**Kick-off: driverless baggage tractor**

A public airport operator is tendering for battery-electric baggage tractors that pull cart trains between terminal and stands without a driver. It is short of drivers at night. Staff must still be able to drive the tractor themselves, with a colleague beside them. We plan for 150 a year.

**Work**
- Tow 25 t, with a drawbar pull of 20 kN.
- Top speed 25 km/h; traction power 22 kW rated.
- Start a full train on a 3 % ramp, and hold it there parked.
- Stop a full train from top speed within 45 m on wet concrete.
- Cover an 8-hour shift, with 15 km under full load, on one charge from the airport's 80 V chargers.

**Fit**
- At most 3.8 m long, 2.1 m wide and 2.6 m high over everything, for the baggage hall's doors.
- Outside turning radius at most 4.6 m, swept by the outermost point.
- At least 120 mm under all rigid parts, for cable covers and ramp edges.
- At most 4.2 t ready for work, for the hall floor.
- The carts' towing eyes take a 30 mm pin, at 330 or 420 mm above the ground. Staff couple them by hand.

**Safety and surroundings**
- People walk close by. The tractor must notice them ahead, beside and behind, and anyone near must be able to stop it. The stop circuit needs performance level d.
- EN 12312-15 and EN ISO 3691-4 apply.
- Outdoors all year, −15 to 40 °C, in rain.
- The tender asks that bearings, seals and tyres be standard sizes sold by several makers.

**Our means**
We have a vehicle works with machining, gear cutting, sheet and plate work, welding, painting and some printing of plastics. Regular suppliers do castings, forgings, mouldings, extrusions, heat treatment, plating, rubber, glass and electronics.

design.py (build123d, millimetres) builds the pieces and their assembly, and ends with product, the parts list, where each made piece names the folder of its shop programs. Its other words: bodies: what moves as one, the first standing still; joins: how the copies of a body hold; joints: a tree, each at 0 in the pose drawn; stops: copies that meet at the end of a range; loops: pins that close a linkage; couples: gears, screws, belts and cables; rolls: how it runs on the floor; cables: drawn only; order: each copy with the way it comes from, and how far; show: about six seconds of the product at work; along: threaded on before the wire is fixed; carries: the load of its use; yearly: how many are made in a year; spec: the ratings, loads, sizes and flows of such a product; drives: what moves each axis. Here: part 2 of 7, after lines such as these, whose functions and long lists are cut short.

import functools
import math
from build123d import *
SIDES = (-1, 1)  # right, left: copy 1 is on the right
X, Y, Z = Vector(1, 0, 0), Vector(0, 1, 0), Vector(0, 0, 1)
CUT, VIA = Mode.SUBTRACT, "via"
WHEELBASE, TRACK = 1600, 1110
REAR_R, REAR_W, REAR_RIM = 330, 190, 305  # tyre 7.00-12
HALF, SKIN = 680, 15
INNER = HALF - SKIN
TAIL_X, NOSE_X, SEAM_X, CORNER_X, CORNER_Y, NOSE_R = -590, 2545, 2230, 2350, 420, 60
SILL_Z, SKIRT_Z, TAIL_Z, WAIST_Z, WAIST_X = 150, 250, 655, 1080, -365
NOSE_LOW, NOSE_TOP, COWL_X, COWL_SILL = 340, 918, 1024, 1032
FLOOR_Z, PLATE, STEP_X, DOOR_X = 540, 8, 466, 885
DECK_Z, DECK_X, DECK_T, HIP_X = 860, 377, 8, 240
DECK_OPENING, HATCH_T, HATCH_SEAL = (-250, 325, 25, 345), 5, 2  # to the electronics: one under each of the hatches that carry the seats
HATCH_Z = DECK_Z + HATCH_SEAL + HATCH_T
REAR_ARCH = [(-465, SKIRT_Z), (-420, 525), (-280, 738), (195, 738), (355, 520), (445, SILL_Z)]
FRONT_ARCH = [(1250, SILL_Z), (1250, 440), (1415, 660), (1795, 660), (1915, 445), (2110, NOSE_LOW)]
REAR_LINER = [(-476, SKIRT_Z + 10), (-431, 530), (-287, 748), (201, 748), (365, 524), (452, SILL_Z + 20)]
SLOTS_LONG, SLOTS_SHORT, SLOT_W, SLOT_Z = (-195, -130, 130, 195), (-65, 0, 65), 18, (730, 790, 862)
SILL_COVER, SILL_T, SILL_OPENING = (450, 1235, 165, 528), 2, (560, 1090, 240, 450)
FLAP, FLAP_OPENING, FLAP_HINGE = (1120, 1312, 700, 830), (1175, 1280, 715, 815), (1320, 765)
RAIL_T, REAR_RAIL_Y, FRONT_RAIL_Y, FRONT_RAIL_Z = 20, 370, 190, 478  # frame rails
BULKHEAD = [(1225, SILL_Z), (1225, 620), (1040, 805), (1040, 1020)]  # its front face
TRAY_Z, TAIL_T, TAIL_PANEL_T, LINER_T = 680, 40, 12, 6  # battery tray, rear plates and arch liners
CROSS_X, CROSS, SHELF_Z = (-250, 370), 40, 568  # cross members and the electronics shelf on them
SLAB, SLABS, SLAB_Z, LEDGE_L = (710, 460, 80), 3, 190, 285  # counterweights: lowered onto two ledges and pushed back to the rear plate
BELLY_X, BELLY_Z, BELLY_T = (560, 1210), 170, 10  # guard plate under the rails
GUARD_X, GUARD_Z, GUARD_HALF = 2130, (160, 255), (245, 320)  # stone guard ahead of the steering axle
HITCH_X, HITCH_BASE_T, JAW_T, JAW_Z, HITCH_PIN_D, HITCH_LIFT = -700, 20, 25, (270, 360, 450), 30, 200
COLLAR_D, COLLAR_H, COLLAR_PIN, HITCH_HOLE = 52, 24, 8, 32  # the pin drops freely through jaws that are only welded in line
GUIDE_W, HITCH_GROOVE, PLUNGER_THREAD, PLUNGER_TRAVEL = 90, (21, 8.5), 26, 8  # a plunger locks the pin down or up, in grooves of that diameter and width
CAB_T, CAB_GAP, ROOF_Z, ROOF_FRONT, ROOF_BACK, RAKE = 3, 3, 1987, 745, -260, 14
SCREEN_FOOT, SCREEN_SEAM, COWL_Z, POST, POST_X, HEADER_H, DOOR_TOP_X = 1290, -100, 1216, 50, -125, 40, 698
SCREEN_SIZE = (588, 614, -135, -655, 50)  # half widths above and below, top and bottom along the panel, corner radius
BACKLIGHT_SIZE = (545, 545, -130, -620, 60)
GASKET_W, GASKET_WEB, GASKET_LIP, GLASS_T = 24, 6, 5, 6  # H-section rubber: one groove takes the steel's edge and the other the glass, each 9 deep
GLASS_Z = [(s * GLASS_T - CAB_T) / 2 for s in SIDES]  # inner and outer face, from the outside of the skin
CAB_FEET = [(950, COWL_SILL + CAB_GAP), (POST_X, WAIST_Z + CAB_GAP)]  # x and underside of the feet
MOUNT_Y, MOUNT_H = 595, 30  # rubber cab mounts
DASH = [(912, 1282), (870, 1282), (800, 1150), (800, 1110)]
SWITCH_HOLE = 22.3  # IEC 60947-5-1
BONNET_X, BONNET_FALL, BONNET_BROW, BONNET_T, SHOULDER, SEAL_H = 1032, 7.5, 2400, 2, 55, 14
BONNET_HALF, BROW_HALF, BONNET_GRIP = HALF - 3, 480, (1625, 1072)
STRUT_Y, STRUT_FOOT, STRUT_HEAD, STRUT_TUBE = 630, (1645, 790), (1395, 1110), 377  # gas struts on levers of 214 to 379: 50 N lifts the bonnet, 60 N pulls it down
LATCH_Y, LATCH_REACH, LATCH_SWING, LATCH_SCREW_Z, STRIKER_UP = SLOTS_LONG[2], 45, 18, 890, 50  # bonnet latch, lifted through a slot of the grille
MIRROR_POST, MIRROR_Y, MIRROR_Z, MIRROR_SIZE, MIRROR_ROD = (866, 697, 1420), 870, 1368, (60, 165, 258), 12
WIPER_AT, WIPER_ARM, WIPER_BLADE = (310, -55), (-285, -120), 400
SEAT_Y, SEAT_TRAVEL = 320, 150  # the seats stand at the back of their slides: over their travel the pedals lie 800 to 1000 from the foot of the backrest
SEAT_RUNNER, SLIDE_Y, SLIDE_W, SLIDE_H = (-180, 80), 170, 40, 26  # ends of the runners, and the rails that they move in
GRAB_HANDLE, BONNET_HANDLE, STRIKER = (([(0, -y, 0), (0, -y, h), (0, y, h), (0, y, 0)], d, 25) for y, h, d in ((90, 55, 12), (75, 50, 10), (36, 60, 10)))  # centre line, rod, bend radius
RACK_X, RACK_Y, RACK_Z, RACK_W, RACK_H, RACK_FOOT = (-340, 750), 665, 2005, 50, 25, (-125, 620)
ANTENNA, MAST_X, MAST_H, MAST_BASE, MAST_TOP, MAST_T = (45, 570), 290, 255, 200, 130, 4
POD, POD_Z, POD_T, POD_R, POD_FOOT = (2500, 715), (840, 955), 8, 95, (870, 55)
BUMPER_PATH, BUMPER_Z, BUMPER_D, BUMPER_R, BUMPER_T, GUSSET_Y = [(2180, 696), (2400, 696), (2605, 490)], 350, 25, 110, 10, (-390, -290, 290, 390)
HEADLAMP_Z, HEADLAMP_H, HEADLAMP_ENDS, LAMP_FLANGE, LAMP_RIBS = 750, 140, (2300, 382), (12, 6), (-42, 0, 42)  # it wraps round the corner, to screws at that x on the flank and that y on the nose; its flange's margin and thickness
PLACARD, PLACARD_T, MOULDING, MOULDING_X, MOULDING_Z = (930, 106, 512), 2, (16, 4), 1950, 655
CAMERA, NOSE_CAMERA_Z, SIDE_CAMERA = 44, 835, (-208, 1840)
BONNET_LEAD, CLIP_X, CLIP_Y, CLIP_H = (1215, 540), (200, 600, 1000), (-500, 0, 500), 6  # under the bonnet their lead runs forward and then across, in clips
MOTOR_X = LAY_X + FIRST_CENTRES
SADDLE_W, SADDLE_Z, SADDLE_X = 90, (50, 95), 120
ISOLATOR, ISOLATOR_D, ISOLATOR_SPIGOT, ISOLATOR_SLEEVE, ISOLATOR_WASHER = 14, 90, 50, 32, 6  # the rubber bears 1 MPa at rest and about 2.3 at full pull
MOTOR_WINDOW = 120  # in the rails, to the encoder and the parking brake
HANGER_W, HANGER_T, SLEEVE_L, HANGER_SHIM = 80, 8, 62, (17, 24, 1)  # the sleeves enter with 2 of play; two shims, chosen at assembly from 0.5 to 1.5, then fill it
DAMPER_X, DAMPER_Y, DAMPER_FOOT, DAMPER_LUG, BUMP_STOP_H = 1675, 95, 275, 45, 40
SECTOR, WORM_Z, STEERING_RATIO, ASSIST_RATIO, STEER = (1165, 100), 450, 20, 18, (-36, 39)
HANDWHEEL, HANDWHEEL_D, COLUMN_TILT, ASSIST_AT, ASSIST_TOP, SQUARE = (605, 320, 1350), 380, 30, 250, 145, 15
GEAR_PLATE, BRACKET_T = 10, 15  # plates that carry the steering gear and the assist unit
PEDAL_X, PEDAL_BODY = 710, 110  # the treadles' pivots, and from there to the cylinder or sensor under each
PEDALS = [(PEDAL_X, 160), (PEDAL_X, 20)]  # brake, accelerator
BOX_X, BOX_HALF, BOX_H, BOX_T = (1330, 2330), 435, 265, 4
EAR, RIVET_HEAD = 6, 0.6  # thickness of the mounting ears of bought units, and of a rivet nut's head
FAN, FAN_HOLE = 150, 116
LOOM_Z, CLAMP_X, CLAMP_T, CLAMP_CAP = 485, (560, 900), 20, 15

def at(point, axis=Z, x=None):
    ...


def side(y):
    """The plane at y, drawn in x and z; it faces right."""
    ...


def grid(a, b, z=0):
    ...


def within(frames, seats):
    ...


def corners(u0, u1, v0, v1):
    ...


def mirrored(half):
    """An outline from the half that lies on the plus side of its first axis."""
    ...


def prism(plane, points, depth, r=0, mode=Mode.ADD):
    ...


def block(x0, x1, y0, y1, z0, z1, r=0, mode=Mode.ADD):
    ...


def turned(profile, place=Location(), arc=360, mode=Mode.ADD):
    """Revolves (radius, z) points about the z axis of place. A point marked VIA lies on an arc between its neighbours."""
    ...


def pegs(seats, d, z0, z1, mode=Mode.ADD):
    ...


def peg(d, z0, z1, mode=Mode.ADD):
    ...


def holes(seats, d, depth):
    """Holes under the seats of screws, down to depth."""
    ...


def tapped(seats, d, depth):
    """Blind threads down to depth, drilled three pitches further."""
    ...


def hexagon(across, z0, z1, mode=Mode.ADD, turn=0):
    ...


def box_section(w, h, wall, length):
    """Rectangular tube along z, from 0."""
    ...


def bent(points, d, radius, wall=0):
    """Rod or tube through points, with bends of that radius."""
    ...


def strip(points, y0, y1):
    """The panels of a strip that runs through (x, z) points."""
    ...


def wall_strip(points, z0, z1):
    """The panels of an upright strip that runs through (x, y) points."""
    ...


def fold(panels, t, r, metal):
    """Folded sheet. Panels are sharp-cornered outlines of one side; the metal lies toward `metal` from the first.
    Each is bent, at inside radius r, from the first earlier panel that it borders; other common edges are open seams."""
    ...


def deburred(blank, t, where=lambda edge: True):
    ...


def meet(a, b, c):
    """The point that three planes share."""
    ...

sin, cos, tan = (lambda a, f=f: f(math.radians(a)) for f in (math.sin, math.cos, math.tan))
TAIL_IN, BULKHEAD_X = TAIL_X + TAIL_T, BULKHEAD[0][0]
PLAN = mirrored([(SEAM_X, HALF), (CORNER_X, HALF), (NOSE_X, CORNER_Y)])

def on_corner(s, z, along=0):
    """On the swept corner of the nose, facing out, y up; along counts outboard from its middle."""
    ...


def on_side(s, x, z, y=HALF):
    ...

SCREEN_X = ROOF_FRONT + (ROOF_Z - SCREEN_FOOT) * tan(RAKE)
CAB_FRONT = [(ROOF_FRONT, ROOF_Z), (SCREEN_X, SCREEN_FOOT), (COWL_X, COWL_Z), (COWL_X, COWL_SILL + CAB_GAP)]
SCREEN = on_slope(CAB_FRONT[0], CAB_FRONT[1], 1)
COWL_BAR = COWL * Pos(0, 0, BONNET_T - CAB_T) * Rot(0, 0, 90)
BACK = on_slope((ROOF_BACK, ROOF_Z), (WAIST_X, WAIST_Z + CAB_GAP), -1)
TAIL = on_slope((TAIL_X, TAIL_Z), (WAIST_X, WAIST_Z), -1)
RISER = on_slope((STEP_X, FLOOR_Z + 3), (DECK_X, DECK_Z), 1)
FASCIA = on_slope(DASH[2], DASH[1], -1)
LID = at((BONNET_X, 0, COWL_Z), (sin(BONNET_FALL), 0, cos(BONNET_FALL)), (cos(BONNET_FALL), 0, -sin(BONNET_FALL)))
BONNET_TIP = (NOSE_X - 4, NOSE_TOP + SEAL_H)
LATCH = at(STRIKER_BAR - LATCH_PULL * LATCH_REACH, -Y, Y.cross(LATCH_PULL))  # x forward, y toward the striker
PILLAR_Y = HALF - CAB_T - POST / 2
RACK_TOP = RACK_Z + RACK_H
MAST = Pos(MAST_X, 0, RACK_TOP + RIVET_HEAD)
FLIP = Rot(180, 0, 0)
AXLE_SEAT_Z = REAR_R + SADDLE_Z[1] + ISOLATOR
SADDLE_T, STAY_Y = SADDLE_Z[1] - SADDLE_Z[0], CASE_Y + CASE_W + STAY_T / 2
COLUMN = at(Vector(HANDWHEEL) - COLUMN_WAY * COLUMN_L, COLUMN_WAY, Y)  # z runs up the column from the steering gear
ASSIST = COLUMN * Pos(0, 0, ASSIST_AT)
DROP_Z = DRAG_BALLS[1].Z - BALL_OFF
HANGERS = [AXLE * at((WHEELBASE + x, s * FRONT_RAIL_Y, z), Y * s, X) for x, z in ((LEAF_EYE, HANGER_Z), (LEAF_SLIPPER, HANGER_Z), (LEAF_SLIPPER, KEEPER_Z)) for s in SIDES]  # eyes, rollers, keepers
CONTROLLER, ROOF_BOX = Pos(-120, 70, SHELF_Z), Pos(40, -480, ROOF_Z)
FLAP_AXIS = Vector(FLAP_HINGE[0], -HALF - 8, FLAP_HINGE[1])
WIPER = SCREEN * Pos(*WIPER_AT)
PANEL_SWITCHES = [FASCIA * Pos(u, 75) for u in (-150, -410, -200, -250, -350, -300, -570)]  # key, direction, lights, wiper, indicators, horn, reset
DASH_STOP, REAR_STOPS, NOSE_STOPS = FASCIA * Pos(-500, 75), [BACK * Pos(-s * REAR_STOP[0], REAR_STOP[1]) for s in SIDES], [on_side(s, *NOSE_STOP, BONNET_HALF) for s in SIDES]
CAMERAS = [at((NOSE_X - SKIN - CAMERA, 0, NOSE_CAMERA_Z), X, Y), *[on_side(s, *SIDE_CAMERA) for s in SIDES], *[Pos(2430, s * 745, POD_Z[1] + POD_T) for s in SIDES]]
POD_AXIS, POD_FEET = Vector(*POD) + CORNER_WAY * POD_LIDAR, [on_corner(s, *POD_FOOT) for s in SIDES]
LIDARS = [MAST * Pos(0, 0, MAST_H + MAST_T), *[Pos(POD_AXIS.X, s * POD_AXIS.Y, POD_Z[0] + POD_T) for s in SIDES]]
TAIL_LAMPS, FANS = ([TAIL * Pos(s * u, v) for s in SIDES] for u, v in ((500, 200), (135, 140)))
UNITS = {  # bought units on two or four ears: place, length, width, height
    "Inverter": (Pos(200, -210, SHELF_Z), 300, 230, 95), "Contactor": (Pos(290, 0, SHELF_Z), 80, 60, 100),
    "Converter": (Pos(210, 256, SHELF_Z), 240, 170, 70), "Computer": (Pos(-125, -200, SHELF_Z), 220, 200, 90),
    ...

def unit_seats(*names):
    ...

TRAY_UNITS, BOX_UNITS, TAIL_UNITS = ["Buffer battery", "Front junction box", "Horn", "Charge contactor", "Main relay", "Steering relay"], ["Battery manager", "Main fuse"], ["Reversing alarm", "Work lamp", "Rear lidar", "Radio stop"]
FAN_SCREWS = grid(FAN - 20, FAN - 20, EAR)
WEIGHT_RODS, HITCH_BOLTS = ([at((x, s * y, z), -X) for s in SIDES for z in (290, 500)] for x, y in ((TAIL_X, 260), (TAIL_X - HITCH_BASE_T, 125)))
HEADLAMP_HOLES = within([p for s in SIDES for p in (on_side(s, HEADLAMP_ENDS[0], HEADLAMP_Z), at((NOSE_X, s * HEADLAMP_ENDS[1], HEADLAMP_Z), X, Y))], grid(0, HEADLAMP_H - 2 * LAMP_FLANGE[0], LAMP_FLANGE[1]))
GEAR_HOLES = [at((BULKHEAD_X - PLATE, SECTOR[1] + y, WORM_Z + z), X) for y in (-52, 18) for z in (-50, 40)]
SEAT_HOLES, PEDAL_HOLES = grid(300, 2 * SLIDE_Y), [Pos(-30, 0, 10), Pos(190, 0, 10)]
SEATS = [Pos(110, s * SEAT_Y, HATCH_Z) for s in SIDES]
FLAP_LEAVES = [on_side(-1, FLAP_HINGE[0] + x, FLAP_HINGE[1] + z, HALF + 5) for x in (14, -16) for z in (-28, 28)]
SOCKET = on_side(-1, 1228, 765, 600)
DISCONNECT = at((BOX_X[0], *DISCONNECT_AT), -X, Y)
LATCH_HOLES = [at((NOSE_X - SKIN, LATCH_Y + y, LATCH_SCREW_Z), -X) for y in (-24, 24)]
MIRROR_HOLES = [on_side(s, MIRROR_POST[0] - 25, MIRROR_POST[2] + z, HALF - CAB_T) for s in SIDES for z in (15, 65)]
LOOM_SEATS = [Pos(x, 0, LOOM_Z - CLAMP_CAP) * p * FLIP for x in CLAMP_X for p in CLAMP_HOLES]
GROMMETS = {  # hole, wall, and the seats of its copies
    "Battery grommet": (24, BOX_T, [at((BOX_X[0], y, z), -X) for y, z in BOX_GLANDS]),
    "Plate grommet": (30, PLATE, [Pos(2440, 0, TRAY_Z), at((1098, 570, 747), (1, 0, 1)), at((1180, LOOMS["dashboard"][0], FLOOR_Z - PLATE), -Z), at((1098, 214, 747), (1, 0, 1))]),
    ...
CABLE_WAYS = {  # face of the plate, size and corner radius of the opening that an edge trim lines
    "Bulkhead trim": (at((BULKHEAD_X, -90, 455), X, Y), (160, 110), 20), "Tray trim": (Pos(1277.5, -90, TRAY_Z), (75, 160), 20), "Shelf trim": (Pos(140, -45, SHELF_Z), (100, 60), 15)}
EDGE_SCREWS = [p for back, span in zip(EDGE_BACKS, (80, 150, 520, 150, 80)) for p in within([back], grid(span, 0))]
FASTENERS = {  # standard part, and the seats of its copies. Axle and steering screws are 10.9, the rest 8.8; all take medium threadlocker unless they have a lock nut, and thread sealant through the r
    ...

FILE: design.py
    "Tail lamp screw": ("ISO4762 M6x16", within(TAIL_LAMPS, grid(120, 0, EAR))),
    "Fan screw": ("ISO4762 M6x16", within(FANS, FAN_SCREWS)),
    "Reservoir screw": ("ISO4762 M6x12", unit_seats("Brake reservoir")),
    "Release screw": ("ISO4762 M6x12", unit_seats("Brake release")),
    "Placard screw": ("ISO7380 M5x12", [at((NOSE_X + 2, y, PLACARD[2]), X) for y in (-370, 370)]),
    "Nose camera screw": ("ISO4762 M5x16", within([at((NOSE_X + 8, 0, NOSE_CAMERA_Z), X, Y)], grid(84, 0))),
    "Bumper bolt": ("ISO4017 M10x25", [at((NOSE_X - SKIN, y, BUMPER_Z + 42), -X) for y in (-340, -110, 110, 340)]),
    "Edge screw": ("ISO7380 M5x12", EDGE_SCREWS),
    "Pod screw": ("ISO4762 M8x25", [foot * p * FLIP for foot in POD_FEET for p in grid(90, 0, -SKIN)]),
    "Mud flap screw": ("ISO7380 M8x20", [at((TAIL_X - 9, s * y, SKIRT_Z + 25), -X) for s in SIDES for y in (460, 630)]),
    "Rack screw": ("ISO4762 M8x16", [Pos(x, s * RACK_Y, RACK_Z + 3) for x in RACK_FOOT for s in SIDES]),
    "Mast screw": ("ISO4762 M6x20", within([MAST], grid(240, 160, MAST_T))),
    "Lidar screw": ("ISO4762 M6x12", [LIDARS[0] * Pos(0, 0, -MAST_T) * FLIP]),
    "Pod lidar screw": ("ISO4762 M6x16", within(LIDARS[1:], [Pos(0, 0, -POD_T) * FLIP])),
    "Antenna bolt": ("ISO4762 M10x20", [at((ANTENNA[0], s * ANTENNA[1], RACK_TOP - 3), -Z) for s in SIDES]),
    "Pod camera screw": ("ISO4762 M5x16", [p * Pos(0, 0, -POD_T) * FLIP for p in CAMERAS[3:]]),
    "Side camera screw": ("ISO4762 M5x12", [p * Pos(0, 0, -CAB_T) * FLIP for p in CAMERAS[1:3]]),
    "Hood screw": ("TAPPING 4.2x13", [p * Pos(0, y, -CAB_T) * FLIP for p in CAMERAS[1:3] for y in (-58, 58)]),
    "Beacon screw": ("ISO4762 M6x12", [BACK * Pos(648, y, -CAB_T) * FLIP for y in (-160, -400)]),
    "Mirror screw": ("ISO4762 M6x25", within(MIRROR_HOLES, [Pos(0, 0, CAB_T + 6)])),
    "Mirror lock": ("ISO4026 M6x10", [at((MIRROR_POST[0], s * (MIRROR_POST[1] + 16), MIRROR_POST[2] + z), Y * s) for s in SIDES for z in (25, 55)]),
    "Mirror nut": ("ISO4035 M12", [at((MIRROR_POST[0], s * MIRROR_Y, MIRROR_Z), -Z) for s in SIDES]),  # it locks the head where it is set
    "Wiper screw": ("ISO7380 M6x12", within([WIPER], grid(70, 0))),
    "Wiper nut": ("ISO7040 M6", [WIPER * Pos(0, 0, 32)]),
    "Screen screw": ("ISO7380 M5x16", within([FASCIA * Pos(40, 75, 5)], grid(210, 0))),
    "Screen nut": ("ISO7040 M5", [FASCIA * Pos(40, 75, -CAB_T) * p * FLIP for p in grid(210, 0)]),
    "Disconnect screw": ("ISO4762 M6x20", within([DISCONNECT], grid(84, 0, EAR))),
    "Disconnect nut": ("ISO7040 M6", [DISCONNECT * p * FLIP for p in grid(84, 0, -BOX_T)]),
    "Roof box screw": ("ISO7380 M6x12", within([ROOF_BOX], grid(110, 0, CAB_T))),
}


def seats(name):
    return (FASTENERS.get(name) or GROMMETS[name])[-1]


def cable_holes(name, which=slice(None)):
    holes(seats(name)[which], *GROMMETS[name][:2])


def slab(place, size, z0, z1, r, grow=0, mode=Mode.ADD):
    """A rectangle with rounded corners, centred on place."""
    a, b = size[0] / 2 + grow, size[1] / 2 + grow
    prism(Plane(place * Pos(0, 0, z0)), corners(-a, a, -b, b), z1 - z0, r + grow, mode)


def cable_way(name):
    place, size, r = CABLE_WAYS[name]
    slab(place, size, -PLATE, 0, r, mode=CUT)


# ======== Chassis: a weldment of S235 plate ========

def plan_outline(grow):
    """The plan of the front end, with its rounded corners."""
    with BuildSketch() as sketch:
        Polygon(*mirrored([(COWL_X, HALF), *PLAN[1:3]]), align=None)
        fillet(sketch.vertices().filter_by_position(Axis.X, SEAM_X, NOSE_X), NOSE_R + SKIN)
        if grow:
            offset(amount=grow, kind=Kind.INTERSECTION)
    return sketch.sketch


def side_plate(s):
    outline = [(TAIL_X, SKIRT_Z), *REAR_ARCH, *FRONT_ARCH, (SEAM_X, NOSE_LOW), (SEAM_X, NOSE_TOP), (BONNET_X, COWL_SILL), (DOOR_X, COWL_SILL), (DOOR_X, FLOOR_Z),
               (STEP_X, FLOOR_Z), (DECK_X, DECK_Z), (HIP_X, WAIST_Z), (WAIST_X, WAIST_Z), (TAIL_X, TAIL_Z)]
    face = side(max(s * HALF, s * INNER))
    with BuildPart() as part:
        with BuildSketch(face) as sketch:
            Polygon(*outline, align=None)
            fillet([v for v in sketch.vertices() if (round(v.X), round(v.Y)) in [*REAR_ARCH[1:5], *FRONT_ARCH[1:5], (HIP_X, WAIST_Z)]], 40)
        extrude(amount=SKIN, dir=-Y)
        prism(face, corners(*SILL_OPENING), SKIN, 30, CUT)  # service opening
        holes(seats("Sill screw"), 10, 2 + SKIN)
        if s < 0:
            prism(face, corners(*FLAP_OPENING), SKIN, 12, CUT)  # to the charging socket
            holes(FLAP_LEAVES[:2], 5, 5 + SKIN)
            holes(FLAP_LEAVES[2:], 18, 5 + SKIN)  # for the flap's nuts
    return part.part


def make_right_side_plate():
    return deburred(side_plate(-1), SKIN)


def make_left_side_plate():
    return deburred(side_plate(1), SKIN)


def nose_blank():
    panels = wall_strip(PLAN, NOSE_LOW, NOSE_TOP)
    with BuildPart() as part:
        fold([panels[k] for k in (2, 1, 3, 0, 4)], SKIN, NOSE_R, -X)
        with BuildSketch(Plane.YZ.offset(NOSE_X)):
            for places, top in ((SLOTS_LONG, SLOT_Z[2]), (SLOTS_SHORT, SLOT_Z[1])):
                with Locations(*[(y, (SLOT_Z[0] + top) / 2) for y in places]):
                    SlotOverall(top - SLOT_Z[0], SLOT_W, rotation=90)
            with Locations((0, NOSE_CAMERA_Z)):
                RectangleRounded(CAMERA + 2, CAMERA + 2, 6)
        extrude(amount=-SKIN, mode=CUT)
        for s in SIDES:
            prism(Plane(on_corner(s, HEADLAMP_Z, -8)), corners(-70, 70, -38, 38), -SKIN, 12, CUT)  # for the lamp's body
        cable_holes("Nose grommet")
        holes(HEADLAMP_HOLES, 6, LAMP_FLANGE[1] + SKIN)
        holes(seats("Placard screw") + seats("Nose camera screw"), 5, 8 + SKIN)
        holes(seats("Bumper bolt"), 11, SKIN)
        tapped(LATCH_HOLES, 6, 8.5)
        holes(seats("Pod screw"), 9, SKIN)
    return part.part


def make_nose():
    return deburred(nose_blank(), SKIN)


def riser_x(z):
    """The hidden face of the wall under the seats."""
    return STEP_X - (z - FLOOR_Z - 3) * (STEP_X - DECK_X) / (DECK_Z - FLOOR_Z - 3) - DECK_T / RISER.z_axis.direction.X


def rear_rail_blank():
    top, under, notch = DECK_Z - DECK_T, FLOOR_Z - PLATE, AXLE_SEAT_Z + JAW_T
    with BuildPart() as part:
        prism(side(RAIL_T / 2), [(TAIL_IN, 190), (-260, 190), (-185, notch), (185, notch), (260, BELLY_Z), (BULKHEAD_X - PLATE, BELLY_Z), (BULKHEAD_X - PLATE, under), (riser_x(under), under),
                                 (riser_x(top - 16), top - 16), (DECK_X - 20, top), (-465, top), (TAIL_IN, TAIL_Z)], RAIL_T)
        tapped([Pos(0, REAR_RAIL_Y, 0) * p * Pos(0, 0, -DECK_T) for p in seats("Deck screw")[::2]], 8, 20)
        tapped([Pos(0, REAR_RAIL_Y, BELLY_T) * p for p in seats("Belly bolt")[:3]], 10, 18)
        holes([Pos(0, REAR_RAIL_Y, 0) * p for p in unit_seats("Brake unit")], 6, EAR + RAIL_T)
        holes([Pos(0, REAR_RAIL_Y, 0) * seats("Rail grommet")[0]], *GROMMETS["Rail grommet"][:2])
        holes([at((MOTOR_X, RAIL_T / 2, REAR_R), Y)], MOTOR_WINDOW, RAIL_T)
    return part.part


def make_rear_rail():
    return deburred(rear_rail_blank(), RAIL_T)


def front_rail_blank():  # with a lashing eye under the nose
    with BuildPart() as part:
        prism(side(RAIL_T / 2), [(BULKHEAD_X, FRONT_RAIL_Z), (2010, FRONT_RAIL_Z), (2060, 320), (GUARD_X, GUARD_Z[1]), (2230, GUARD_Z[1]), (2300, 350), (NOSE_X - SKIN, 350), (NOSE_X - SKIN, TRAY_Z - PLATE), (BULKHEAD_X, TRAY_Z - PLATE)], RAIL_T)
        holes([at((2180, RAIL_T / 2, 305), Y)], 45, RAIL_T)
        holes([Pos(0, FRONT_RAIL_Y, 0) * seats("Rail grommet")[2]], *GROMMETS["Rail grommet"][:2])  # brake hose
        tapped([at((WHEELBASE, 0, FRONT_RAIL_Z), -Z)], 10, 31)
    return part.part


def make_front_rail():
    return deburred(front_rail_blank(), RAIL_T)


def axle_guard_blank():
    edge = list(zip(GUARD_HALF, GUARD_Z))
    with BuildPart() as part:
        prism(Plane.YZ.offset(GUARD_X), edge + [(-y, z) for y, z in edge[::-1]], PLATE, 12)
    return part.part


def make_axle_guard():
    return deburred(axle_guard_blank(), PLATE)


def make_cross_member():
    length = 2 * REAR_RAIL_Y - RAIL_T
    with BuildPart() as part:
        block(-CROSS / 2, CROSS / 2, -CROSS / 2, CROSS / 2, 0, length)
        tapped([at((0, -CROSS / 2, length / 2 + p.position.Y), -Y) for p in seats("Shelf screw")[:2]], 6, 12)
    return part.part


def make_weight_ledge():
    with BuildPart() as part:
        block(-CROSS / 2, CROSS / 2, -CROSS / 2, CROSS / 2, 0, LEDGE_L)
    return part.part


def make_axle_seat():
    with BuildPart() as part:
        slab(Location(), (2 * SADDLE_X + ISOLATOR_D + 10, SADDLE_W), 0, JAW_T, 8)
        holes(grid(2 * SADDLE_X, 0, JAW_T), 20, JAW_T)
    return part.part


def make_stay_seat():  # in the corner between the floor and the left rail
    reach = REAR_RAIL_Y - RAIL_T / 2 - STAY_Y
    with BuildPart() as part:
        prism(Plane.XY, [(-45, -50), (45, -50), (110, reach), (-110, reach)], JAW_T)
        peg(20, 0, JAW_T, CUT)
    return part.part


def rear_plate_blank():
    with BuildPart() as part:
        prism(Plane.YZ.offset(TAIL_X), [(-INNER, TAIL_Z), (-INNER, SKIRT_Z), (-420, SKIRT_Z), (-380, 190), (380, 190), (420, SKIRT_Z), (INNER, SKIRT_Z), (INNER, TAIL_Z)], TAIL_T)
        holes(WEIGHT_RODS, 22, TAIL_T)
        holes(HITCH_BOLTS, 20, HITCH_BASE_T + TAIL_T)
        tapped(within(seats("Mud flap screw"), [Pos(0, 0, -9)]), 8, 15)
    return part.part


def make_rear_plate():
    return deburred(rear_plate_blank(), TAIL_T)


def tail_panel_blank():
    with BuildPart() as part:
        prism(Plane(TAIL), corners(-INNER, INNER, 6.5, math.hypot(WAIST_X - TAIL_X, WAIST_Z - TAIL_Z)), -TAIL_PANEL_T)
        holes(TAIL_LAMPS, 62, TAIL_PANEL_T)
        holes([UNITS[name][0] for name in TAIL_UNITS], 14, TAIL_PANEL_T)
        holes(FANS, FAN_HOLE, TAIL_PANEL_T)
        holes(seats("Tail lamp screw") + seats("Fan screw") + unit_seats(*TAIL_UNITS), 6, EAR + TAIL_PANEL_T)
    return part.part


def make_tail_panel():
    return deburred(tail_panel_blank(), TAIL_PANEL_T)


def bulkhead_blank():
    wall = Plane.YZ.offset(BULKHEAD_X)
    with BuildPart() as part:
        fold(strip(BULKHEAD, -INNER, INNER), PLATE, 2 * PLATE, -X)
        prism(wall, corners(SECTOR[1] - 95, SECTOR[1] + 95, DROP_Z - 35, DROP_Z + 30), -PLATE, 12, CUT)  # drop arm
        cable_way("Bulkhead trim")  # cables and brake hoses
        cable_holes("Plate grommet", slice(1, 4, 2))  # steering motor, brake fluid
        holes(unit_seats("Brake reservoir"), 6, EAR + PLATE)
        pegs(GEAR_HOLES, 13.5, 0, PLATE, CUT)
    return part.part


def make_bulkhead():
    return deburred(bulkhead_blank(), PLATE)


def make_gear_plate():  # spreads the steering gear's torque into the bulkhead and the left rail
    with BuildPart() as part:
        prism(Plane.YZ.offset(BULKHEAD_X), corners(0, FRONT_RAIL_Y - RAIL_T / 2, WORM_Z - 80, WORM_Z + 90), GEAR_PLATE)
        holes(seats("Gear bolt"), 13.5, GEAR_PLATE)
    return part.part


def make_floor():
    with BuildPart() as part:
        block(STEP_X, BULKHEAD_X - PLATE, -INNER, INNER, FLOOR_Z - PLATE, FLOOR_Z)
        x = COLUMN.position.X - (FLOOR_Z - WORM_Z) * tan(COLUMN_TILT)
        block(x - 60, x + 60, HANDWHEEL[1] - 45, HANDWHEEL[1] + 70, FLOOR_Z - PLATE, FLOOR_Z, 20, CUT)  # column
        holes([Pos(x + PEDAL_BODY, y, FLOOR_Z) for x, y in PEDALS], 30, PLATE)  # for the pedals' bodies
        cable_holes("Plate grommet", slice(2, 3))  # dashboard
        holes(seats("Pedal screw"), 8, 20)
        holes(LOOM_SEATS, 6, FLOOR_Z - LOOM_Z + CLAMP_CAP)
    return part.part


def make_tray():
    with BuildPart() as part:
        extrude(Pos(0, 0, TRAY_Z - PLATE) * plan_outline(-SKIN), PLATE, dir=Z)
        block(COWL_X, BULKHEAD_X - (TRAY_Z - PLATE - BULKHEAD[1][1]), -HALF, HALF, TRAY_Z - PLATE, TRAY_Z, mode=CUT)
        cable_way("Tray trim")
        cable_holes("Plate grommet", slice(1))  # safety edge
        holes(seats("Module screw"), 8, 20)
        holes(unit_seats(*TRAY_UNITS, *BOX_UNITS), 6, 20)
    return part.part


def rear_liner_blank():
    width = INNER - REAR_RAIL_Y - RAIL_T / 2
    with BuildPart() as part:
        fold(strip(REAR_LINER, -width / 2, width / 2), LINER_T, 2 * LINER_T, -X)
    return part.part


def make_rear_liner():
    return deburred(rear_liner_blank(), LINER_T)


def front_liner_blank():
    width = INNER - FRONT_RAIL_Y - RAIL_T / 2
    with BuildPart() as part:
        fold(strip([(1865, TRAY_Z - PLATE), (2030, 440), (2150, NOSE_LOW + 10)], -width / 2, width / 2), LINER_T, 2 * LINER_T, -X)
    return part.part


def make_front_liner():
    return deburred(front_liner_blank(), LINER_T)


def make_arch_gusset():
    width = INNER - FRONT_RAIL_Y - RAIL_T / 2
    with BuildPart() as part:
        fold(strip([(BULKHEAD_X, 490), (1380, TRAY_Z - PLATE)], -width / 2, width / 2), LINER_T, 0, X)
    return part.part


def hanger(*pins):  # channel, its back on z = 0
    places = [(p.position.X - pins[0].position.X, 0, FRONT_RAIL_Z - p.position.Z) for p in pins]
    deep, half = round(places[-1][2]) + 30, HANGER_W / 2
    with BuildPart() as part:
        block(-38, 38, -half, half, 0, deep)
        block(-38, 38, HANGER_T - half, half - HANGER_T, HANGER_T, deep, mode=CUT)
        pegs([at(p, Y) for p in places], 16.25, -half, half, CUT)
    return part.part


def make_spring_hanger():
    return hanger(HANGERS[0])


def make_slipper_hanger():  # the leaf slides between two rollers, so the axle stays in when the tractor is jacked up
    return hanger(HANGERS[2], HANGERS[4])


def lug(reach, width, t, d):
    with BuildPart() as part:
        with BuildSketch():
            Circle(width / 2)
            Rectangle(reach, width, align=(Align.MAX, Align.CENTER))
            Circle(d / 2, mode=CUT)
        extrude(amount=t)
    return part.part


def make_damper_lug():
    return lug(DAMPER_LUG, 44, RAIL_T, 12)


def make_cab_ledge():
    return lug(INNER - MOUNT_Y, 64, SKIN, 10)


def make_strut_block():
    with BuildPart() as part:
        turned([(0, 0), (11, 0), (12, 1), (12, INNER - STRUT_Y - 5), (0, INNER - STRUT_Y - 5)])
        tapped([FLIP], 6, 14)
    return part.part


def make_column_bracket():
    centre = ASSIST.position
    with BuildPart() as part:
        prism(side(centre.Y - 70), [(centre.X - 70, FLOOR_Z), (centre.X + 110, FLOOR_Z), (centre.X + 55, centre.Z + 60), (centre.X - 70, centre.Z + 30)], BRACKET_T)
        holes(seats("Assist bolt"), 9, BRACKET_T)
    return part.part


def make_socket_bracket():
    low = TRAY_Z - SOCKET.position.Z
    with BuildPart() as part:
        block(-50, 50, low, 45, -LINER_T, 0)
        peg(48, -LINER_T, 0, CUT)
        holes(grid(70, 0), 6, LINER_T)
    return part.part


# ======== Pieces that are screwed to the chassis ========

def make_counterweight():
    half, notch, top = SLAB[0] / 2, SLAB[0] / 2 - CROSS - 8, SLAB_Z + SLAB[1]
    edge = [(notch, SLAB_Z), (notch, SLAB_Z + CROSS), (half, SLAB_Z + CROSS), (half, top)]
    with BuildPart() as part:
        prism(Plane.YZ, edge + [(-y, z) for y, z in edge[::-1]], SLAB[2], 10)
        holes([at((0, p.position.Y, p.position.Z), -X) for p in WEIGHT_RODS], 23, SLAB[2])
        tapped([Pos(SLAB[2] / 2, 0, top)], 16, 30)  # for a lifting eye
    return part.part


def belly_plate_blank():
    with BuildPart() as part:
        block(*BELLY_X, -REAR_RAIL_Y - 20, REAR_RAIL_Y + 20, BELLY_Z - BELLY_T, BELLY_Z, 20)
        holes(seats("Belly bolt"), 11, BELLY_T)
        holes([Pos(sum(BELLY_X) / 2, 0, BELLY_Z)], 40, BELLY_T)  # drain
    return part.part


def make_belly_plate():
    return deburred(belly_plate_blank(), BELLY_T)


COLLAR_Z = JAW_Z[2] + JAW_T
GUIDE_Z = COLLAR_Z + COLLAR_H + HITCH_LIFT
HITCH_TOP, PLUNGER = GUIDE_Z + JAW_T + 30, at((HITCH_X, GUIDE_W / 2, GUIDE_Z + JAW_T / 2), Y)
HITCH_GROOVES = [[PLUNGER.position.Z - lift + s * HITCH_GROOVE[1] / 2 for s in SIDES] for lift in (0, HITCH_LIFT)]


def hitch_base_blank():
    with BuildPart() as part:
        prism(Plane.YZ.offset(TAIL_X), [(-165, 245), (165, 245), (165, 545), (50, 620), (50, GUIDE_Z + 40), (-50, GUIDE_Z + 40), (-50, 620), (-165, 545)], -HITCH_BASE_T, 12)
        holes(HITCH_BOLTS, 22, HITCH_BASE_T)
    return part.part


def make_hitch_base():
    return deburred(hitch_base_blank(), HITCH_BASE_T)


def make_hitch_jaw():  # for a towing eye on a 30 mm pin
    reach = TAIL_X - HITCH_BASE_T - HITCH_X
    with BuildPart() as part:
        with BuildSketch() as sketch:
            Polygon(*mirrored([(reach, 85), (-55, 45)]), align=None)
            fillet(sketch.vertices().group_by(Axis.X)[0], 35)
            Circle(HITCH_HOLE / 2, mode=CUT)
        extrude(amount=JAW_T, dir=Z)
    return part.part


def make_hitch_guide():
    with BuildPart() as part:
        block(HITCH_X - 35, TAIL_X - HITCH_BASE_T, -GUIDE_W / 2, GUIDE_W / 2, GUIDE_Z, GUIDE_Z + JAW_T)
        fillet(part.edges().filter_by(Axis.Z).group_by(Axis.X)[0], 20)
        pegs([Pos(HITCH_X, 0, GUIDE_Z)], HITCH_HOLE, 0, JAW_T, CUT)
        holes([PLUNGER], 16, GUIDE_W / 2)
    return part.part


def hitch_pin_profile():
    r, low = HITCH_PIN_D / 2, JAW_Z[0] - 8
    return [(0, low), (r - 4, low), (r, low + 8), (r, HITCH_TOP - 1), (r - 1, HITCH_TOP), (0, HITCH_TOP)]


def make_hitch_pin():  # 30 N lifts it
    with BuildPart() as part:
        turned(hitch_pin_profile())
        for ends in HITCH_GROOVES:
            turned(corners(HITCH_GROOVE[0] / 2, HITCH_PIN_D, *ends), mode=CUT)
        pegs([at((0, 0, COLLAR_Z + COLLAR_H / 2), Y)], COLLAR_PIN, -HITCH_PIN_D / 2, HITCH_PIN_D / 2, CUT)
        tapped([Pos(0, 0, HITCH_TOP)], 12, 24)
    return part.part


def make_hitch_collar():  # it stops on the upper jaw and, lifted, on the guide
    r, bore = COLLAR_D / 2, HITCH_PIN_D / 2 + 0.1
    with BuildPart() as part:
        turned([(bore, 0), (r - 1, 0), (r, 1), (r, COLLAR_H), (bore, COLLAR_H)])
        pegs([at((0, 0, COLLAR_H / 2), Y)], COLLAR_PIN, -r, r, CUT)
    return part.part


def make_collar_pin():  # its slot in line with the load
    return spring_pin(COLLAR_PIN, 50)


def make_hitch_lock():  # index plunger M16x1.5
    with BuildPart() as part:
        turned([(0, 0), (8, 0), (8, 0.9 - PLUNGER_THREAD), (7.1, -PLUNGER_THREAD), (0, -PLUNGER_THREAD)])
        hexagon(19, 0, 8)
        peg(8.06, -PLUNGER_THREAD, 8, CUT)
    return part.part

def make_lock_plunger():
    tip = -PLUNGER_THREAD - PLUNGER_TRAVEL
    with BuildPart() as part:
        turned([(0, tip), (3.4, tip), (4, tip + 0.6), (4, 8.3), (9.6, 8.3), (10.2, 17, VIA), (14.5, 24.2), (15.5, 27.2, VIA), (14.4, 30.3), (9, 35.2, VIA), (2, 37.3), (0, 37.3)])
    return part.part


def make_hitch_knob():  # a T for the whole hand
    with BuildPart() as part:
        pegs([at((0, 0, 55), Y)], 26, -60, 60)
        fillet(part.edges().filter_by(GeomType.CIRCLE), 6)
        peg(22, 0, 55)
        peg(12, -20, 0)
    return part.part


def seat_deck_blank():
    with BuildPart() as part:
        fold(strip([(-465, DECK_Z), (DECK_X, DECK_Z), (STEP_X, FLOOR_Z + 3)], 2 - INNER, INNER - 2), DECK_T, 2 * DECK_T, -Z)
        for turn in (Location(), FLIP):
            prism(Plane(Pos(0, 0, DECK_Z) * turn).offset(-DECK_T), corners(*DECK_OPENING), 2 * DECK_T, 30, CUT)
        holes(seats("Deck screw"), 9, DECK_T)
        holes(seats("Hatch screw"), 8, HATCH_T + HATCH_SEAL + DECK_T)
        pegs(seats("Seat bolt"), 22, 0, HATCH_SEAL + DECK_T, CUT)  # for the heads of the seats' bolts
        cable_holes("Deck grommet")
        holes(unit_seats("Brake release"), 6, EAR + DECK_T)
        holes([UNITS["Brake release"][0]], 14, DECK_T)
    return part.part


def make_seat_deck():
    return deburred(seat_deck_blank(), DECK_T)


HATCH = [(-285, 2), (357, 2), (357, 595), (-150, 595), (-205, 540), (-285, 540)]


def make_seat_hatch():  # comes out with its seat, through the doorway
    down = Pos(0, 0, HATCH_T / 2 - HATCH_Z)
    with BuildPart() as part:
        prism(Plane.XY.offset(-HATCH_T / 2), HATCH, HATCH_T, 10)
        holes(within([down], seats("Hatch screw")[4:] + seats("Seat bolt")[4:]), 9, HATCH_T)
        holes([down * SEATS[1]], *GROMMETS["Seat grommet"][:2])
    return part.part


def make_hatch_gasket():
    under = Plane.XY.offset(-HATCH_SEAL / 2)
    with BuildPart() as part:
        prism(under, HATCH, HATCH_SEAL, 10)
        prism(under, corners(*DECK_OPENING), HATCH_SEAL, 30, CUT)
        for name, d in (("Hatch screw", 10), ("Seat bolt", 22)):
            holes([Pos(p.position.X, p.position.Y, HATCH_SEAL / 2) for p in seats(name)[4:]], d, HATCH_SEAL)
    return part.part


def seat_runners(front, play=0, mode=Mode.ADD):
    for y in (-SLIDE_Y, SLIDE_Y):
        block(SEAT_RUNNER[0], front, y - 14 - play, y + 14 + play, SLIDE_H - 12, SLIDE_H - 4 + play, mode=mode)
        block(SEAT_RUNNER[0], front, y - 6 - play, y + 6 + play, SLIDE_H - 4, SLIDE_H + 2, mode=mode)


def make_seat_slide():  # two rails, and a tie with the socket of the seat switch
    with BuildPart() as part:
        block(-25, 25, -SLIDE_Y, SLIDE_Y, 0, 12)
        for y in (-SLIDE_Y, SLIDE_Y):
            block(SEAT_RUNNER[0] - 10, SEAT_RUNNER[1] + SEAT_TRAVEL + 10, y - SLIDE_W / 2, y + SLIDE_W / 2, 0, SLIDE_H)
        seat_runners(SEAT_RUNNER[1] + SEAT_TRAVEL, 0.1, CUT)
        holes(within(SEAT_HOLES, [FLIP]), 8, 12)
        holes([FLIP], 30, 8)
    return part.part


def make_seat():
    with BuildPart() as part:
        with Locations(Pos(-235, 0, 325) * Rot(0, -12, 0)):
            Box(105, 450, 460)
        fillet(part.edges().filter_by(lambda e: abs(e.length - 105) < 1).group_by(Axis.Z)[-1], 110)
        fillet(part.edges().filter_by(lambda e: abs(e.length - 105) > 1 and e.center().Z > 150), 30)
        with BuildPart():
            block(-250, 285, -230, 230, 40, 145, 60)
            fillet(faces().sort_by(Axis.Z)[-1].edges(), 35)
        block(SEAT_RUNNER[0] - 10, 175, -195, 195, SLIDE_H + 2, 45, 20)
        seat_runners(SEAT_RUNNER[1])
        bent([(x, y, SLIDE_H + 8) for x, y in mirrored([(170, 120), (290, 120)])], 10, 25)  # lifted, this bar unlocks the slides
    return part.part


def make_floor_mat():
    with BuildPart() as part:
        block(STEP_X + 14, 835, 8 - INNER, INNER - 8, 0, 4, 20)
        block(PEDAL_X - 50, DOOR_X, PEDALS[1][1] - 45, PEDALS[0][1] + 45, 0, 4, 15, CUT)  # round the pedals
    return part.part


def sill_cover_blank():
    with BuildPart() as part:
        prism(side(SILL_T / 2), corners(*SILL_COVER), SILL_T, 10)
        holes([at((p.position.X, SILL_T / 2, p.position.Z), Y) for p in seats("Sill screw")[:4]], 11, SILL_T)
    return part.part


def make_sill_cover():
    return deburred(sill_cover_blank(), SILL_T)


def make_charge_flap():
    with BuildPart() as part:
        prism(side(-HALF), corners(*FLAP), 3, 10)
        holes(FLAP_LEAVES[2:], 5.5, 10)
    return part.part


def make_flap_hinge_base():  # z is the pin; x forward, y into the side plate
    with BuildPart() as part:
        block(0, 22, 3, 8, -42, 42)
        block(-6, 6, -6, 8, -20, 20, mode=CUT)
        pegs([Pos(0, 0, z) for z in (-31, 31)], 11, -11, 11)
        peg(5, -42, 42)
        holes([Pos(-FLAP_AXIS) * p for p in FLAP_LEAVES[:2]], 5.5, 6)
    return part.part


def make_flap_hinge_leaf():
    with BuildPart() as part:
        block(-24, -8, 3, 5, -42, 42)
        block(-9, 0, 3, 5, -19.8, 19.8)
        peg(11, -19.8, 19.8)
        peg(5.1, -20, 20, CUT)
        holes([Pos(-FLAP_AXIS) * p for p in FLAP_LEAVES[2:]], 5.5, 6)
    return part.part


def make_flap_pull():
    with BuildPart() as part:
        block(-20, 20, -27, 27, 0, 10, 8)
        block(-13, 13, -20, 20, 3, 10, 5, CUT)
    return part.part


def make_mud_flap():
    with BuildPart() as part:
        block(-120, 120, -135, 20, 0, 6, 10)
        holes(grid(170, 0, 6), 9, 6)
    return part.part


def make_flap_strip():
    with BuildPart() as part:
        block(-115, 115, -16, 16, 0, 3, 4)
        holes(grid(170, 0, 3), 9, 3)
    return part.part


def placard_blank():
    with BuildPart() as part:
        prism(Plane.YZ.offset(NOSE_X), corners(-PLACARD[0] / 2, PLACARD[0] / 2, PLACARD[2] - PLACARD[1] / 2, PLACARD[2] + PLACARD[1] / 2), PLACARD_T, 5)
        holes(seats("Placard screw"), 5.5, PLACARD_T)
    return part.part


def make_placard():
    return deburred(placard_blank(), PLACARD_T)


# ======== Cab: skins on a frame of tubes, on four rubber mounts ========

def window(size, grow):
    top, bottom, high, low, r = size
    return [(-top - grow, high + grow), (-bottom - grow, low - grow), (bottom + grow, low - grow), (top + grow, high + grow)], r + grow


def glazing(size, grow, z0, z1, frame=Location(), mode=Mode.ADD):
    points, r = window(size, grow)
    prism(Plane(frame * Pos(0, 0, z0)), points, z1 - z0, r, mode)


def cab_side_blank():
    door, low = ROOF_Z - HEADER_H, COWL_SILL + CAB_GAP
    with BuildPart() as part:
        prism(side(CAB_T / 2), [(WAIST_X, WAIST_Z + CAB_GAP), (POST_X + POST / 2, WAIST_Z + CAB_GAP), (POST_X + POST / 2, door), (DOOR_TOP_X, door), (SCREEN_X - 75, SCREEN_FOOT), (DOOR_X, low),
                                *CAB_FRONT[::-1], (ROOF_BACK, ROOF_Z)], CAB_T)
        holes([on_side(1, SIDE_CAMERA[0] + x, SIDE_CAMERA[1] + z, CAB_T / 2) for x, z in ((0, -58), (0, 0), (0, 58))], 5.5, CAB_T)
        holes([on_side(1, SIDE_CAMERA[0], SIDE_CAMERA[1] - 38, CAB_T / 2)], *GROMMETS["Camera grommet"][:2])  # camera lead
        holes([on_side(1, p.position.X, p.position.Z, CAB_T / 2) for p in MIRROR_HOLES[:2]], 11, CAB_T)
    return part.part


def make_cab_side():
    return deburred(cab_side_blank(), CAB_T)


def make_cab_front():
    with BuildPart() as part:
        fold(strip(CAB_FRONT, CAB_T - HALF, HALF - CAB_T), CAB_T, 2 * CAB_T, -X)
        glazing(SCREEN_SIZE, GASKET_WEB / 2, -CAB_T, 0, SCREEN, CUT)
        holes([WIPER], 22, CAB_T)
        holes(seats("Wiper screw"), 6.6, CAB_T)
        holes(seats("Hinge screw")[:4], 6.6, 12)
        holes(seats("Cowl screw"), 11, CAB_T)
        cable_holes("Cowl grommet")
    return part.part


def make_cab_back():
    with BuildPart() as part:
        prism(Plane(BACK), corners(CAB_T - HALF, HALF - CAB_T, -math.hypot(ROOF_BACK - WAIST_X, ROOF_Z - WAIST_Z - CAB_GAP), 0), -CAB_T)
        glazing(BACKLIGHT_SIZE, GASKET_WEB / 2, -CAB_T, 0, BACK, CUT)
        holes(REAR_STOPS, SWITCH_HOLE, CAB_T)
        holes(seats("Beacon screw"), 6.6, CAB_T)
        holes([BACK * Pos(648, -280)], 12, CAB_T)
    return part.part


def roof_blank():
    with BuildPart() as part:
        block(ROOF_BACK - 2, ROOF_FRONT + 2, -HALF, HALF, ROOF_Z, ROOF_Z + CAB_T, 4)
        holes(seats("Roof box screw"), 6.6, CAB_T)
        cable_holes("Roof grommet")
    return part.part


def make_roof():
    return deburred(roof_blank(), CAB_T)


PILLAR_FOOT = CAB_FEET[0][1] + PLATE
PILLAR_L = (ROOF_Z - PILLAR_FOOT) / cos(RAKE)
PILLAR_TOP_X = ROOF_FRONT - (CAB_T + POST / 2) / cos(RAKE)
PILLARS = [Pos(PILLAR_TOP_X, s * PILLAR_Y, ROOF_Z) * Rot(0, -RAKE, 0) * Pos(0, 0, -PILLAR_L - POST) for s in SIDES]
HEADER_L = PILLAR_TOP_X - POST / 2 / cos(RAKE) + HEADER_H / 2 * tan(RAKE) - POST_X - POST / 2
SLANT = Vector(sin(RAKE), 0, cos(RAKE))


def make_front_pillar():
    with BuildPart() as part:
        box_section(POST, POST, 3, PILLAR_L + 2 * POST)
        split(bisect_by=Plane((0, 0, POST), z_dir=SLANT))
        split(bisect_by=Plane((0, 0, POST + PILLAR_L), z_dir=-SLANT))
        for pillar, nuts in zip(PILLARS, (MIRROR_HOLES[:2], MIRROR_HOLES[2:])):  # one piece serves both sides; the inner pair vents the tube in the paint oven
            holes([pillar.inverse() * p for p in nuts], 9, 6)
    return part.part


def make_rear_pillar():
    with BuildPart() as part:
        box_section(POST, POST, 3, ROOF_Z - CAB_FEET[1][1] - PLATE)
    return part.part


def make_header():
    with BuildPart() as part:
        box_section(HEADER_H, POST, 3, HEADER_L + POST)
        split(bisect_by=Plane((0, 0, HEADER_L), z_dir=(sin(RAKE), 0, -cos(RAKE))))
    return part.part


def make_roof_bow():
    with BuildPart() as part:
        box_section(30, HEADER_H, 3, 2 * PILLAR_Y - POST)
    return part.part


def make_cab_foot():
    with BuildPart() as part:
        block(-35, 35, -28, HALF - CAB_T - MOUNT_Y, 0, PLATE)
        peg(11, 0, PLATE, CUT)
    return part.part


def rubber_buffer(height, socket):
    with BuildPart() as part:
        peg(50, 0, height)
        peg(10, -28, 0)
        if socket:
            peg(10, height - 10, height, CUT)
    return part.part


def make_cab_mount():
    return rubber_buffer(MOUNT_H, True)


def make_bump_stop():
    return rubber_buffer(BUMP_STOP_H, False)


def dashboard_blank():
    reach = PILLAR_Y - POST / 2
    with BuildPart() as part:
        fold(strip(DASH, -reach, reach), CAB_T, CAB_T * 2, -Z)
        holes([DASH_STOP, *PANEL_SWITCHES], SWITCH_HOLE, CAB_T)
        prism(Plane(FASCIA * Pos(40, 75)), corners(-88, 88, -46, 46), -CAB_T, 6, CUT)
        holes(seats("Screen screw"), 5.5, 10)
    return part.part


def make_dashboard():
    return deburred(dashboard_blank(), CAB_T)


def make_grab_handle():
    with BuildPart() as part:
        bent(*GRAB_HANDLE)
    return part.part


def gasket(size):  # the filler strip goes in last and locks the lips; it is drawn in one with the rubber
    inside, outside = GLASS_Z[0] - GASKET_LIP, GLASS_Z[1] + GASKET_LIP
    with BuildPart() as part:
        glazing(size, GASKET_WEB / 2, inside, outside + 1)
        glazing(size, GASKET_W / 2, inside, -CAB_T)
        glazing(size, GASKET_W / 2, 0, outside)
        glazing(size, -GASKET_W / 2, inside, outside, mode=CUT)
        for ends in (GLASS_Z, (outside, outside + 1)):
            glazing(size, -GASKET_WEB / 2, *ends, mode=CUT)
    return part.part


def pane(size):
    with BuildPart() as part:
        glazing(size, -GASKET_WEB / 2, *GLASS_Z)
    return part.part


def make_windscreen_gasket():
    return gasket(SCREEN_SIZE)


def make_windscreen():
    return pane(SCREEN_SIZE)


def make_seam_tape():
    with BuildPart() as part:
        block(SCREEN_SEAM - 3, SCREEN_SEAM + 3, SCREEN_SIZE[2] + GASKET_W / 2, -1, 0, 1)
    return part.part


def make_rear_gasket():
    return gasket(BACKLIGHT_SIZE)


def make_rear_window():
    return pane(BACKLIGHT_SIZE)


def make_mirror_post():  # z is the arm; x forward, y across: the same on both sides when turned over
    with BuildPart() as part:
        peg(32, -40, 40)
        block(-37, 0, -17, -11, -38, 38)
        peg(MIRROR_ROD + 0.1, -40, 40, CUT)
        holes([at((-25, -11, z), Y) for z in (-25, 25)], 6.6, 6)
        holes([at((0, 16, z), Y) for z in (-15, 15)], 6, 12)
    return part.part


MIRROR_ARM = [(0, 0, MIRROR_POST[2] + 70), (0, 0, MIRROR_Z - 45), (0, MIRROR_Y - MIRROR_POST[1], MIRROR_Z - 45), (0, MIRROR_Y - MIRROR_POST[1], MIRROR_Z + 24)]


def make_mirror_arm():
    with BuildPart() as part:
        bent(MIRROR_ARM, MIRROR_ROD, 28)
    return part.part


def make_mirror():
    deep, wide, high = MIRROR_SIZE
    with BuildPart() as part:
        prism(Plane.YZ.offset(-deep / 2), corners(-wide / 2, wide / 2, 0, high), deep, 36)
        fillet(part.faces().sort_by(Axis.X)[-1].edges(), 18)
        prism(Plane.YZ.offset(-deep / 2), corners(8 - wide / 2, wide / 2 - 8, 8, high - 8), 6, 28, CUT)
        holes([FLIP], 12, 28)
    return part.part


def make_mirror_glass():
    deep, wide, high = MIRROR_SIZE
    with BuildPart() as part:
        prism(Plane.YZ.offset(3 - deep / 2), corners(9 - wide / 2, wide / 2 - 9, 9, high - 9), 3, 27)
    return part.part


def make_inside_mirror():
    with BuildPart() as part:
        peg(30, -6, 0)
        peg(14, -60, -6)
        block(-110, 110, -42, 28, -85, -60, 20)
    return part.part


def make_screen_camera():
    with BuildPart() as part:
        block(-30, 30, -55, 55, -45, 0, 22)
        fillet(part.faces().sort_by(Axis.Z)[0].edges(), 12)
        peg(22, -4, 0, CUT)
    return part.part


def make_wiper_motor():
    with BuildPart() as part:
        block(-48, 48, -34, 26, -45, -CAB_T, 14)
        pegs([at((-48, -4, -34), -X)], 52, -4, 90)
        peg(20, -CAB_T, 14)
        peg(10.1, -30, 14, CUT)
        holes(grid(70, 0), 6, 14)
    return part.part


def make_wiper_spindle():
    with BuildPart() as part:
        peg(10, -30, 15)
        block(-3.5, 3.5, -3.5, 3.5, 15, 28)
        peg(6, 28, 41)
    return part.part


def make_wiper_arm():
    u, v = WIPER_ARM
    with BuildPart() as part:
        peg(30, 15, 32)
        prism(Plane.XY.offset(22), [(4, -10), (-4, 10), (u - 2, v + 5), (u + 2, v - 5)], 7)
        block(u - 20, u + 20, v - 6, v + 6, 14, 26)
        prism(side(v + 4), [(u - WIPER_BLADE / 2, GLASS_Z[1]), (u + WIPER_BLADE / 2, GLASS_Z[1]), (u + WIPER_BLADE / 2, 10), (u, 21), (u - WIPER_BLADE / 2, 10)], 8)
        block(-3.5, 3.5, -3.5, 3.5, 15, 28.5, mode=CUT)
        peg(6.4, 28, 32, CUT)
    return part.part


# ======== Bonnet ========

def bonnet_blank():
    top, rim, wide = Plane(LID), Plane.XY.offset(BONNET_TIP[1]), BONNET_HALF
    back, brow = Plane(LID * Rot(0, 90, 0)), meet(top, Plane.YZ.offset(BONNET_BROW), side(BROW_HALF))
    tip, corner = Vector(BONNET_TIP[0], CORNER_Y, rim.origin.Z), Vector(CORNER_X - 4, wide, rim.origin.Z)
    facet, cheek = Plane(tip, z_dir=(corner - tip).cross(brow - tip)), side(wide)
    shoulder = Plane(LID * Pos(0, wide - SHOULDER, 0) * Rot(-42, 0, 0))
    a, b, c, d = meet(top, shoulder, back), meet(top, shoulder, facet), meet(cheek, shoulder, facet), meet(cheek, shoulder, back)
    other = lambda points: [Vector(p.X, -p.Y, p.Z) for p in points]
    half = [[a, b, c, d], [d, c, corner, Vector(SEAM_X, wide, rim.origin.Z), Vector(BONNET_X, wide, COWL_SILL + SEAL_H)], [brow, tip, corner, c, b]]
    with BuildPart() as part:
        fold([[a, b, brow, *other([brow, b, a])], [brow, tip, *other([tip, brow])], *half, *map(other, half)], BONNET_T, 6, -Z)
        holes(seats("Hinge screw")[4:], 6.6, 12)
        holes(NOSE_STOPS, SWITCH_HOLE, BONNET_T)
    return part.part


def make_bonnet():  # the short straight edges in the reliefs of its corners are welded over
    return deburred(bonnet_blank(), BONNET_T, lambda edge: edge.length > SHOULDER or edge.geom_type == GeomType.CIRCLE)


def make_cable_clip():
    with BuildPart() as part:
        slab(Location(), (28, 28), 0, 2, 3)
        block(-5, 5, -4, 4, 2, CLIP_H + 4)
        pegs([at((0, 0, CLIP_H), X)], 5, -5, 5, CUT)
        block(-5, 5, -1.5, 1.5, CLIP_H, CLIP_H + 4, mode=CUT)
    return part.part


def make_hinge_bar():  # under the bonnet's rear edge and behind the cowl
    with BuildPart() as part:
        block(10, 80, -590, 590, -BONNET_T - LINER_T, -BONNET_T, 5)
        holes([LID.inverse() * p for p in seats("Hinge screw")[4:]], 6, 16)
        holes(within([COWL_BAR.inverse()], seats("Cowl screw")), 10, CAB_T + LINER_T)
    return part.part


def make_bonnet_rib():
    with BuildPart() as part:
        box_section(30, 40, 2, 2 * (STRUT_Y - 5 - PLATE))
    return part.part


STRUT_ON_LID = (LID.inverse() * Pos(STRUT_HEAD[0], 0, STRUT_HEAD[1])).position


def make_strut_lug():
    return lug(-STRUT_ON_LID.Z - BONNET_T - 6, 40, PLATE, 6)


def make_bonnet_handle():
    with BuildPart() as part:
        bent(*BONNET_HANDLE)
    return part.part


def make_striker():
    with BuildPart() as part:
        bent(*STRIKER)
    return part.part


def make_striker_plate():  # spreads the latch's pull into the bonnet's skin
    with BuildPart() as part:
        block(-20, 20, -70, 70, 0, LINER_T, 6)
        pegs([Pos(STRIKER[0][k]) for k in (0, -1)], STRIKER[1] + 0.2, 0, LINER_T, CUT)
    return part.part


def make_latch_base():
    x, pivot = NOSE_X - SKIN, LATCH.position
    with BuildPart() as part:
        prism(Plane.YZ.offset(x), corners(LATCH_Y - 35, LATCH_Y + 35, LATCH_SCREW_Z - 16, LATCH_SCREW_Z + 16), -5, 6)
        for y in (-5.2, 8.2):
            prism(side(LATCH_Y + y), [(x - 2, LATCH_SCREW_Z - 16), (x - 2, LATCH_SCREW_Z + 16), (pivot.X - 14, pivot.Z + 12), (pivot.X - 14, pivot.Z - 14)], 3)
        pegs([LATCH], 10, -8, 8)
        pegs(LATCH_HOLES, 6.6, 0, 5, CUT)
    return part.part


def make_latch_hook():  # its spring is on the pivot; the striker pushes it aside on the ramp, a finger lifts its tail
    under = LATCH_REACH + STRIKER[1] / 2 + 0.2
    with BuildPart() as part:
        prism(Plane.XY.offset(-5), [(-18, -12), (92, -39), (96, -29), (10, 12), (-6, 16), (-6, under), (6, under), (6, under + 3), (-10, under + 24), (-18, under + 24)], 10)
        peg(10.1, -5, 5, CUT)
    return part.part


def make_bonnet_grip():
    with BuildPart() as part:
        block(-52, 52, -9, 9, 0, 8, 6)
        fillet(part.faces().sort_by(Axis.Z)[-1].edges(), 3)
    return part.part
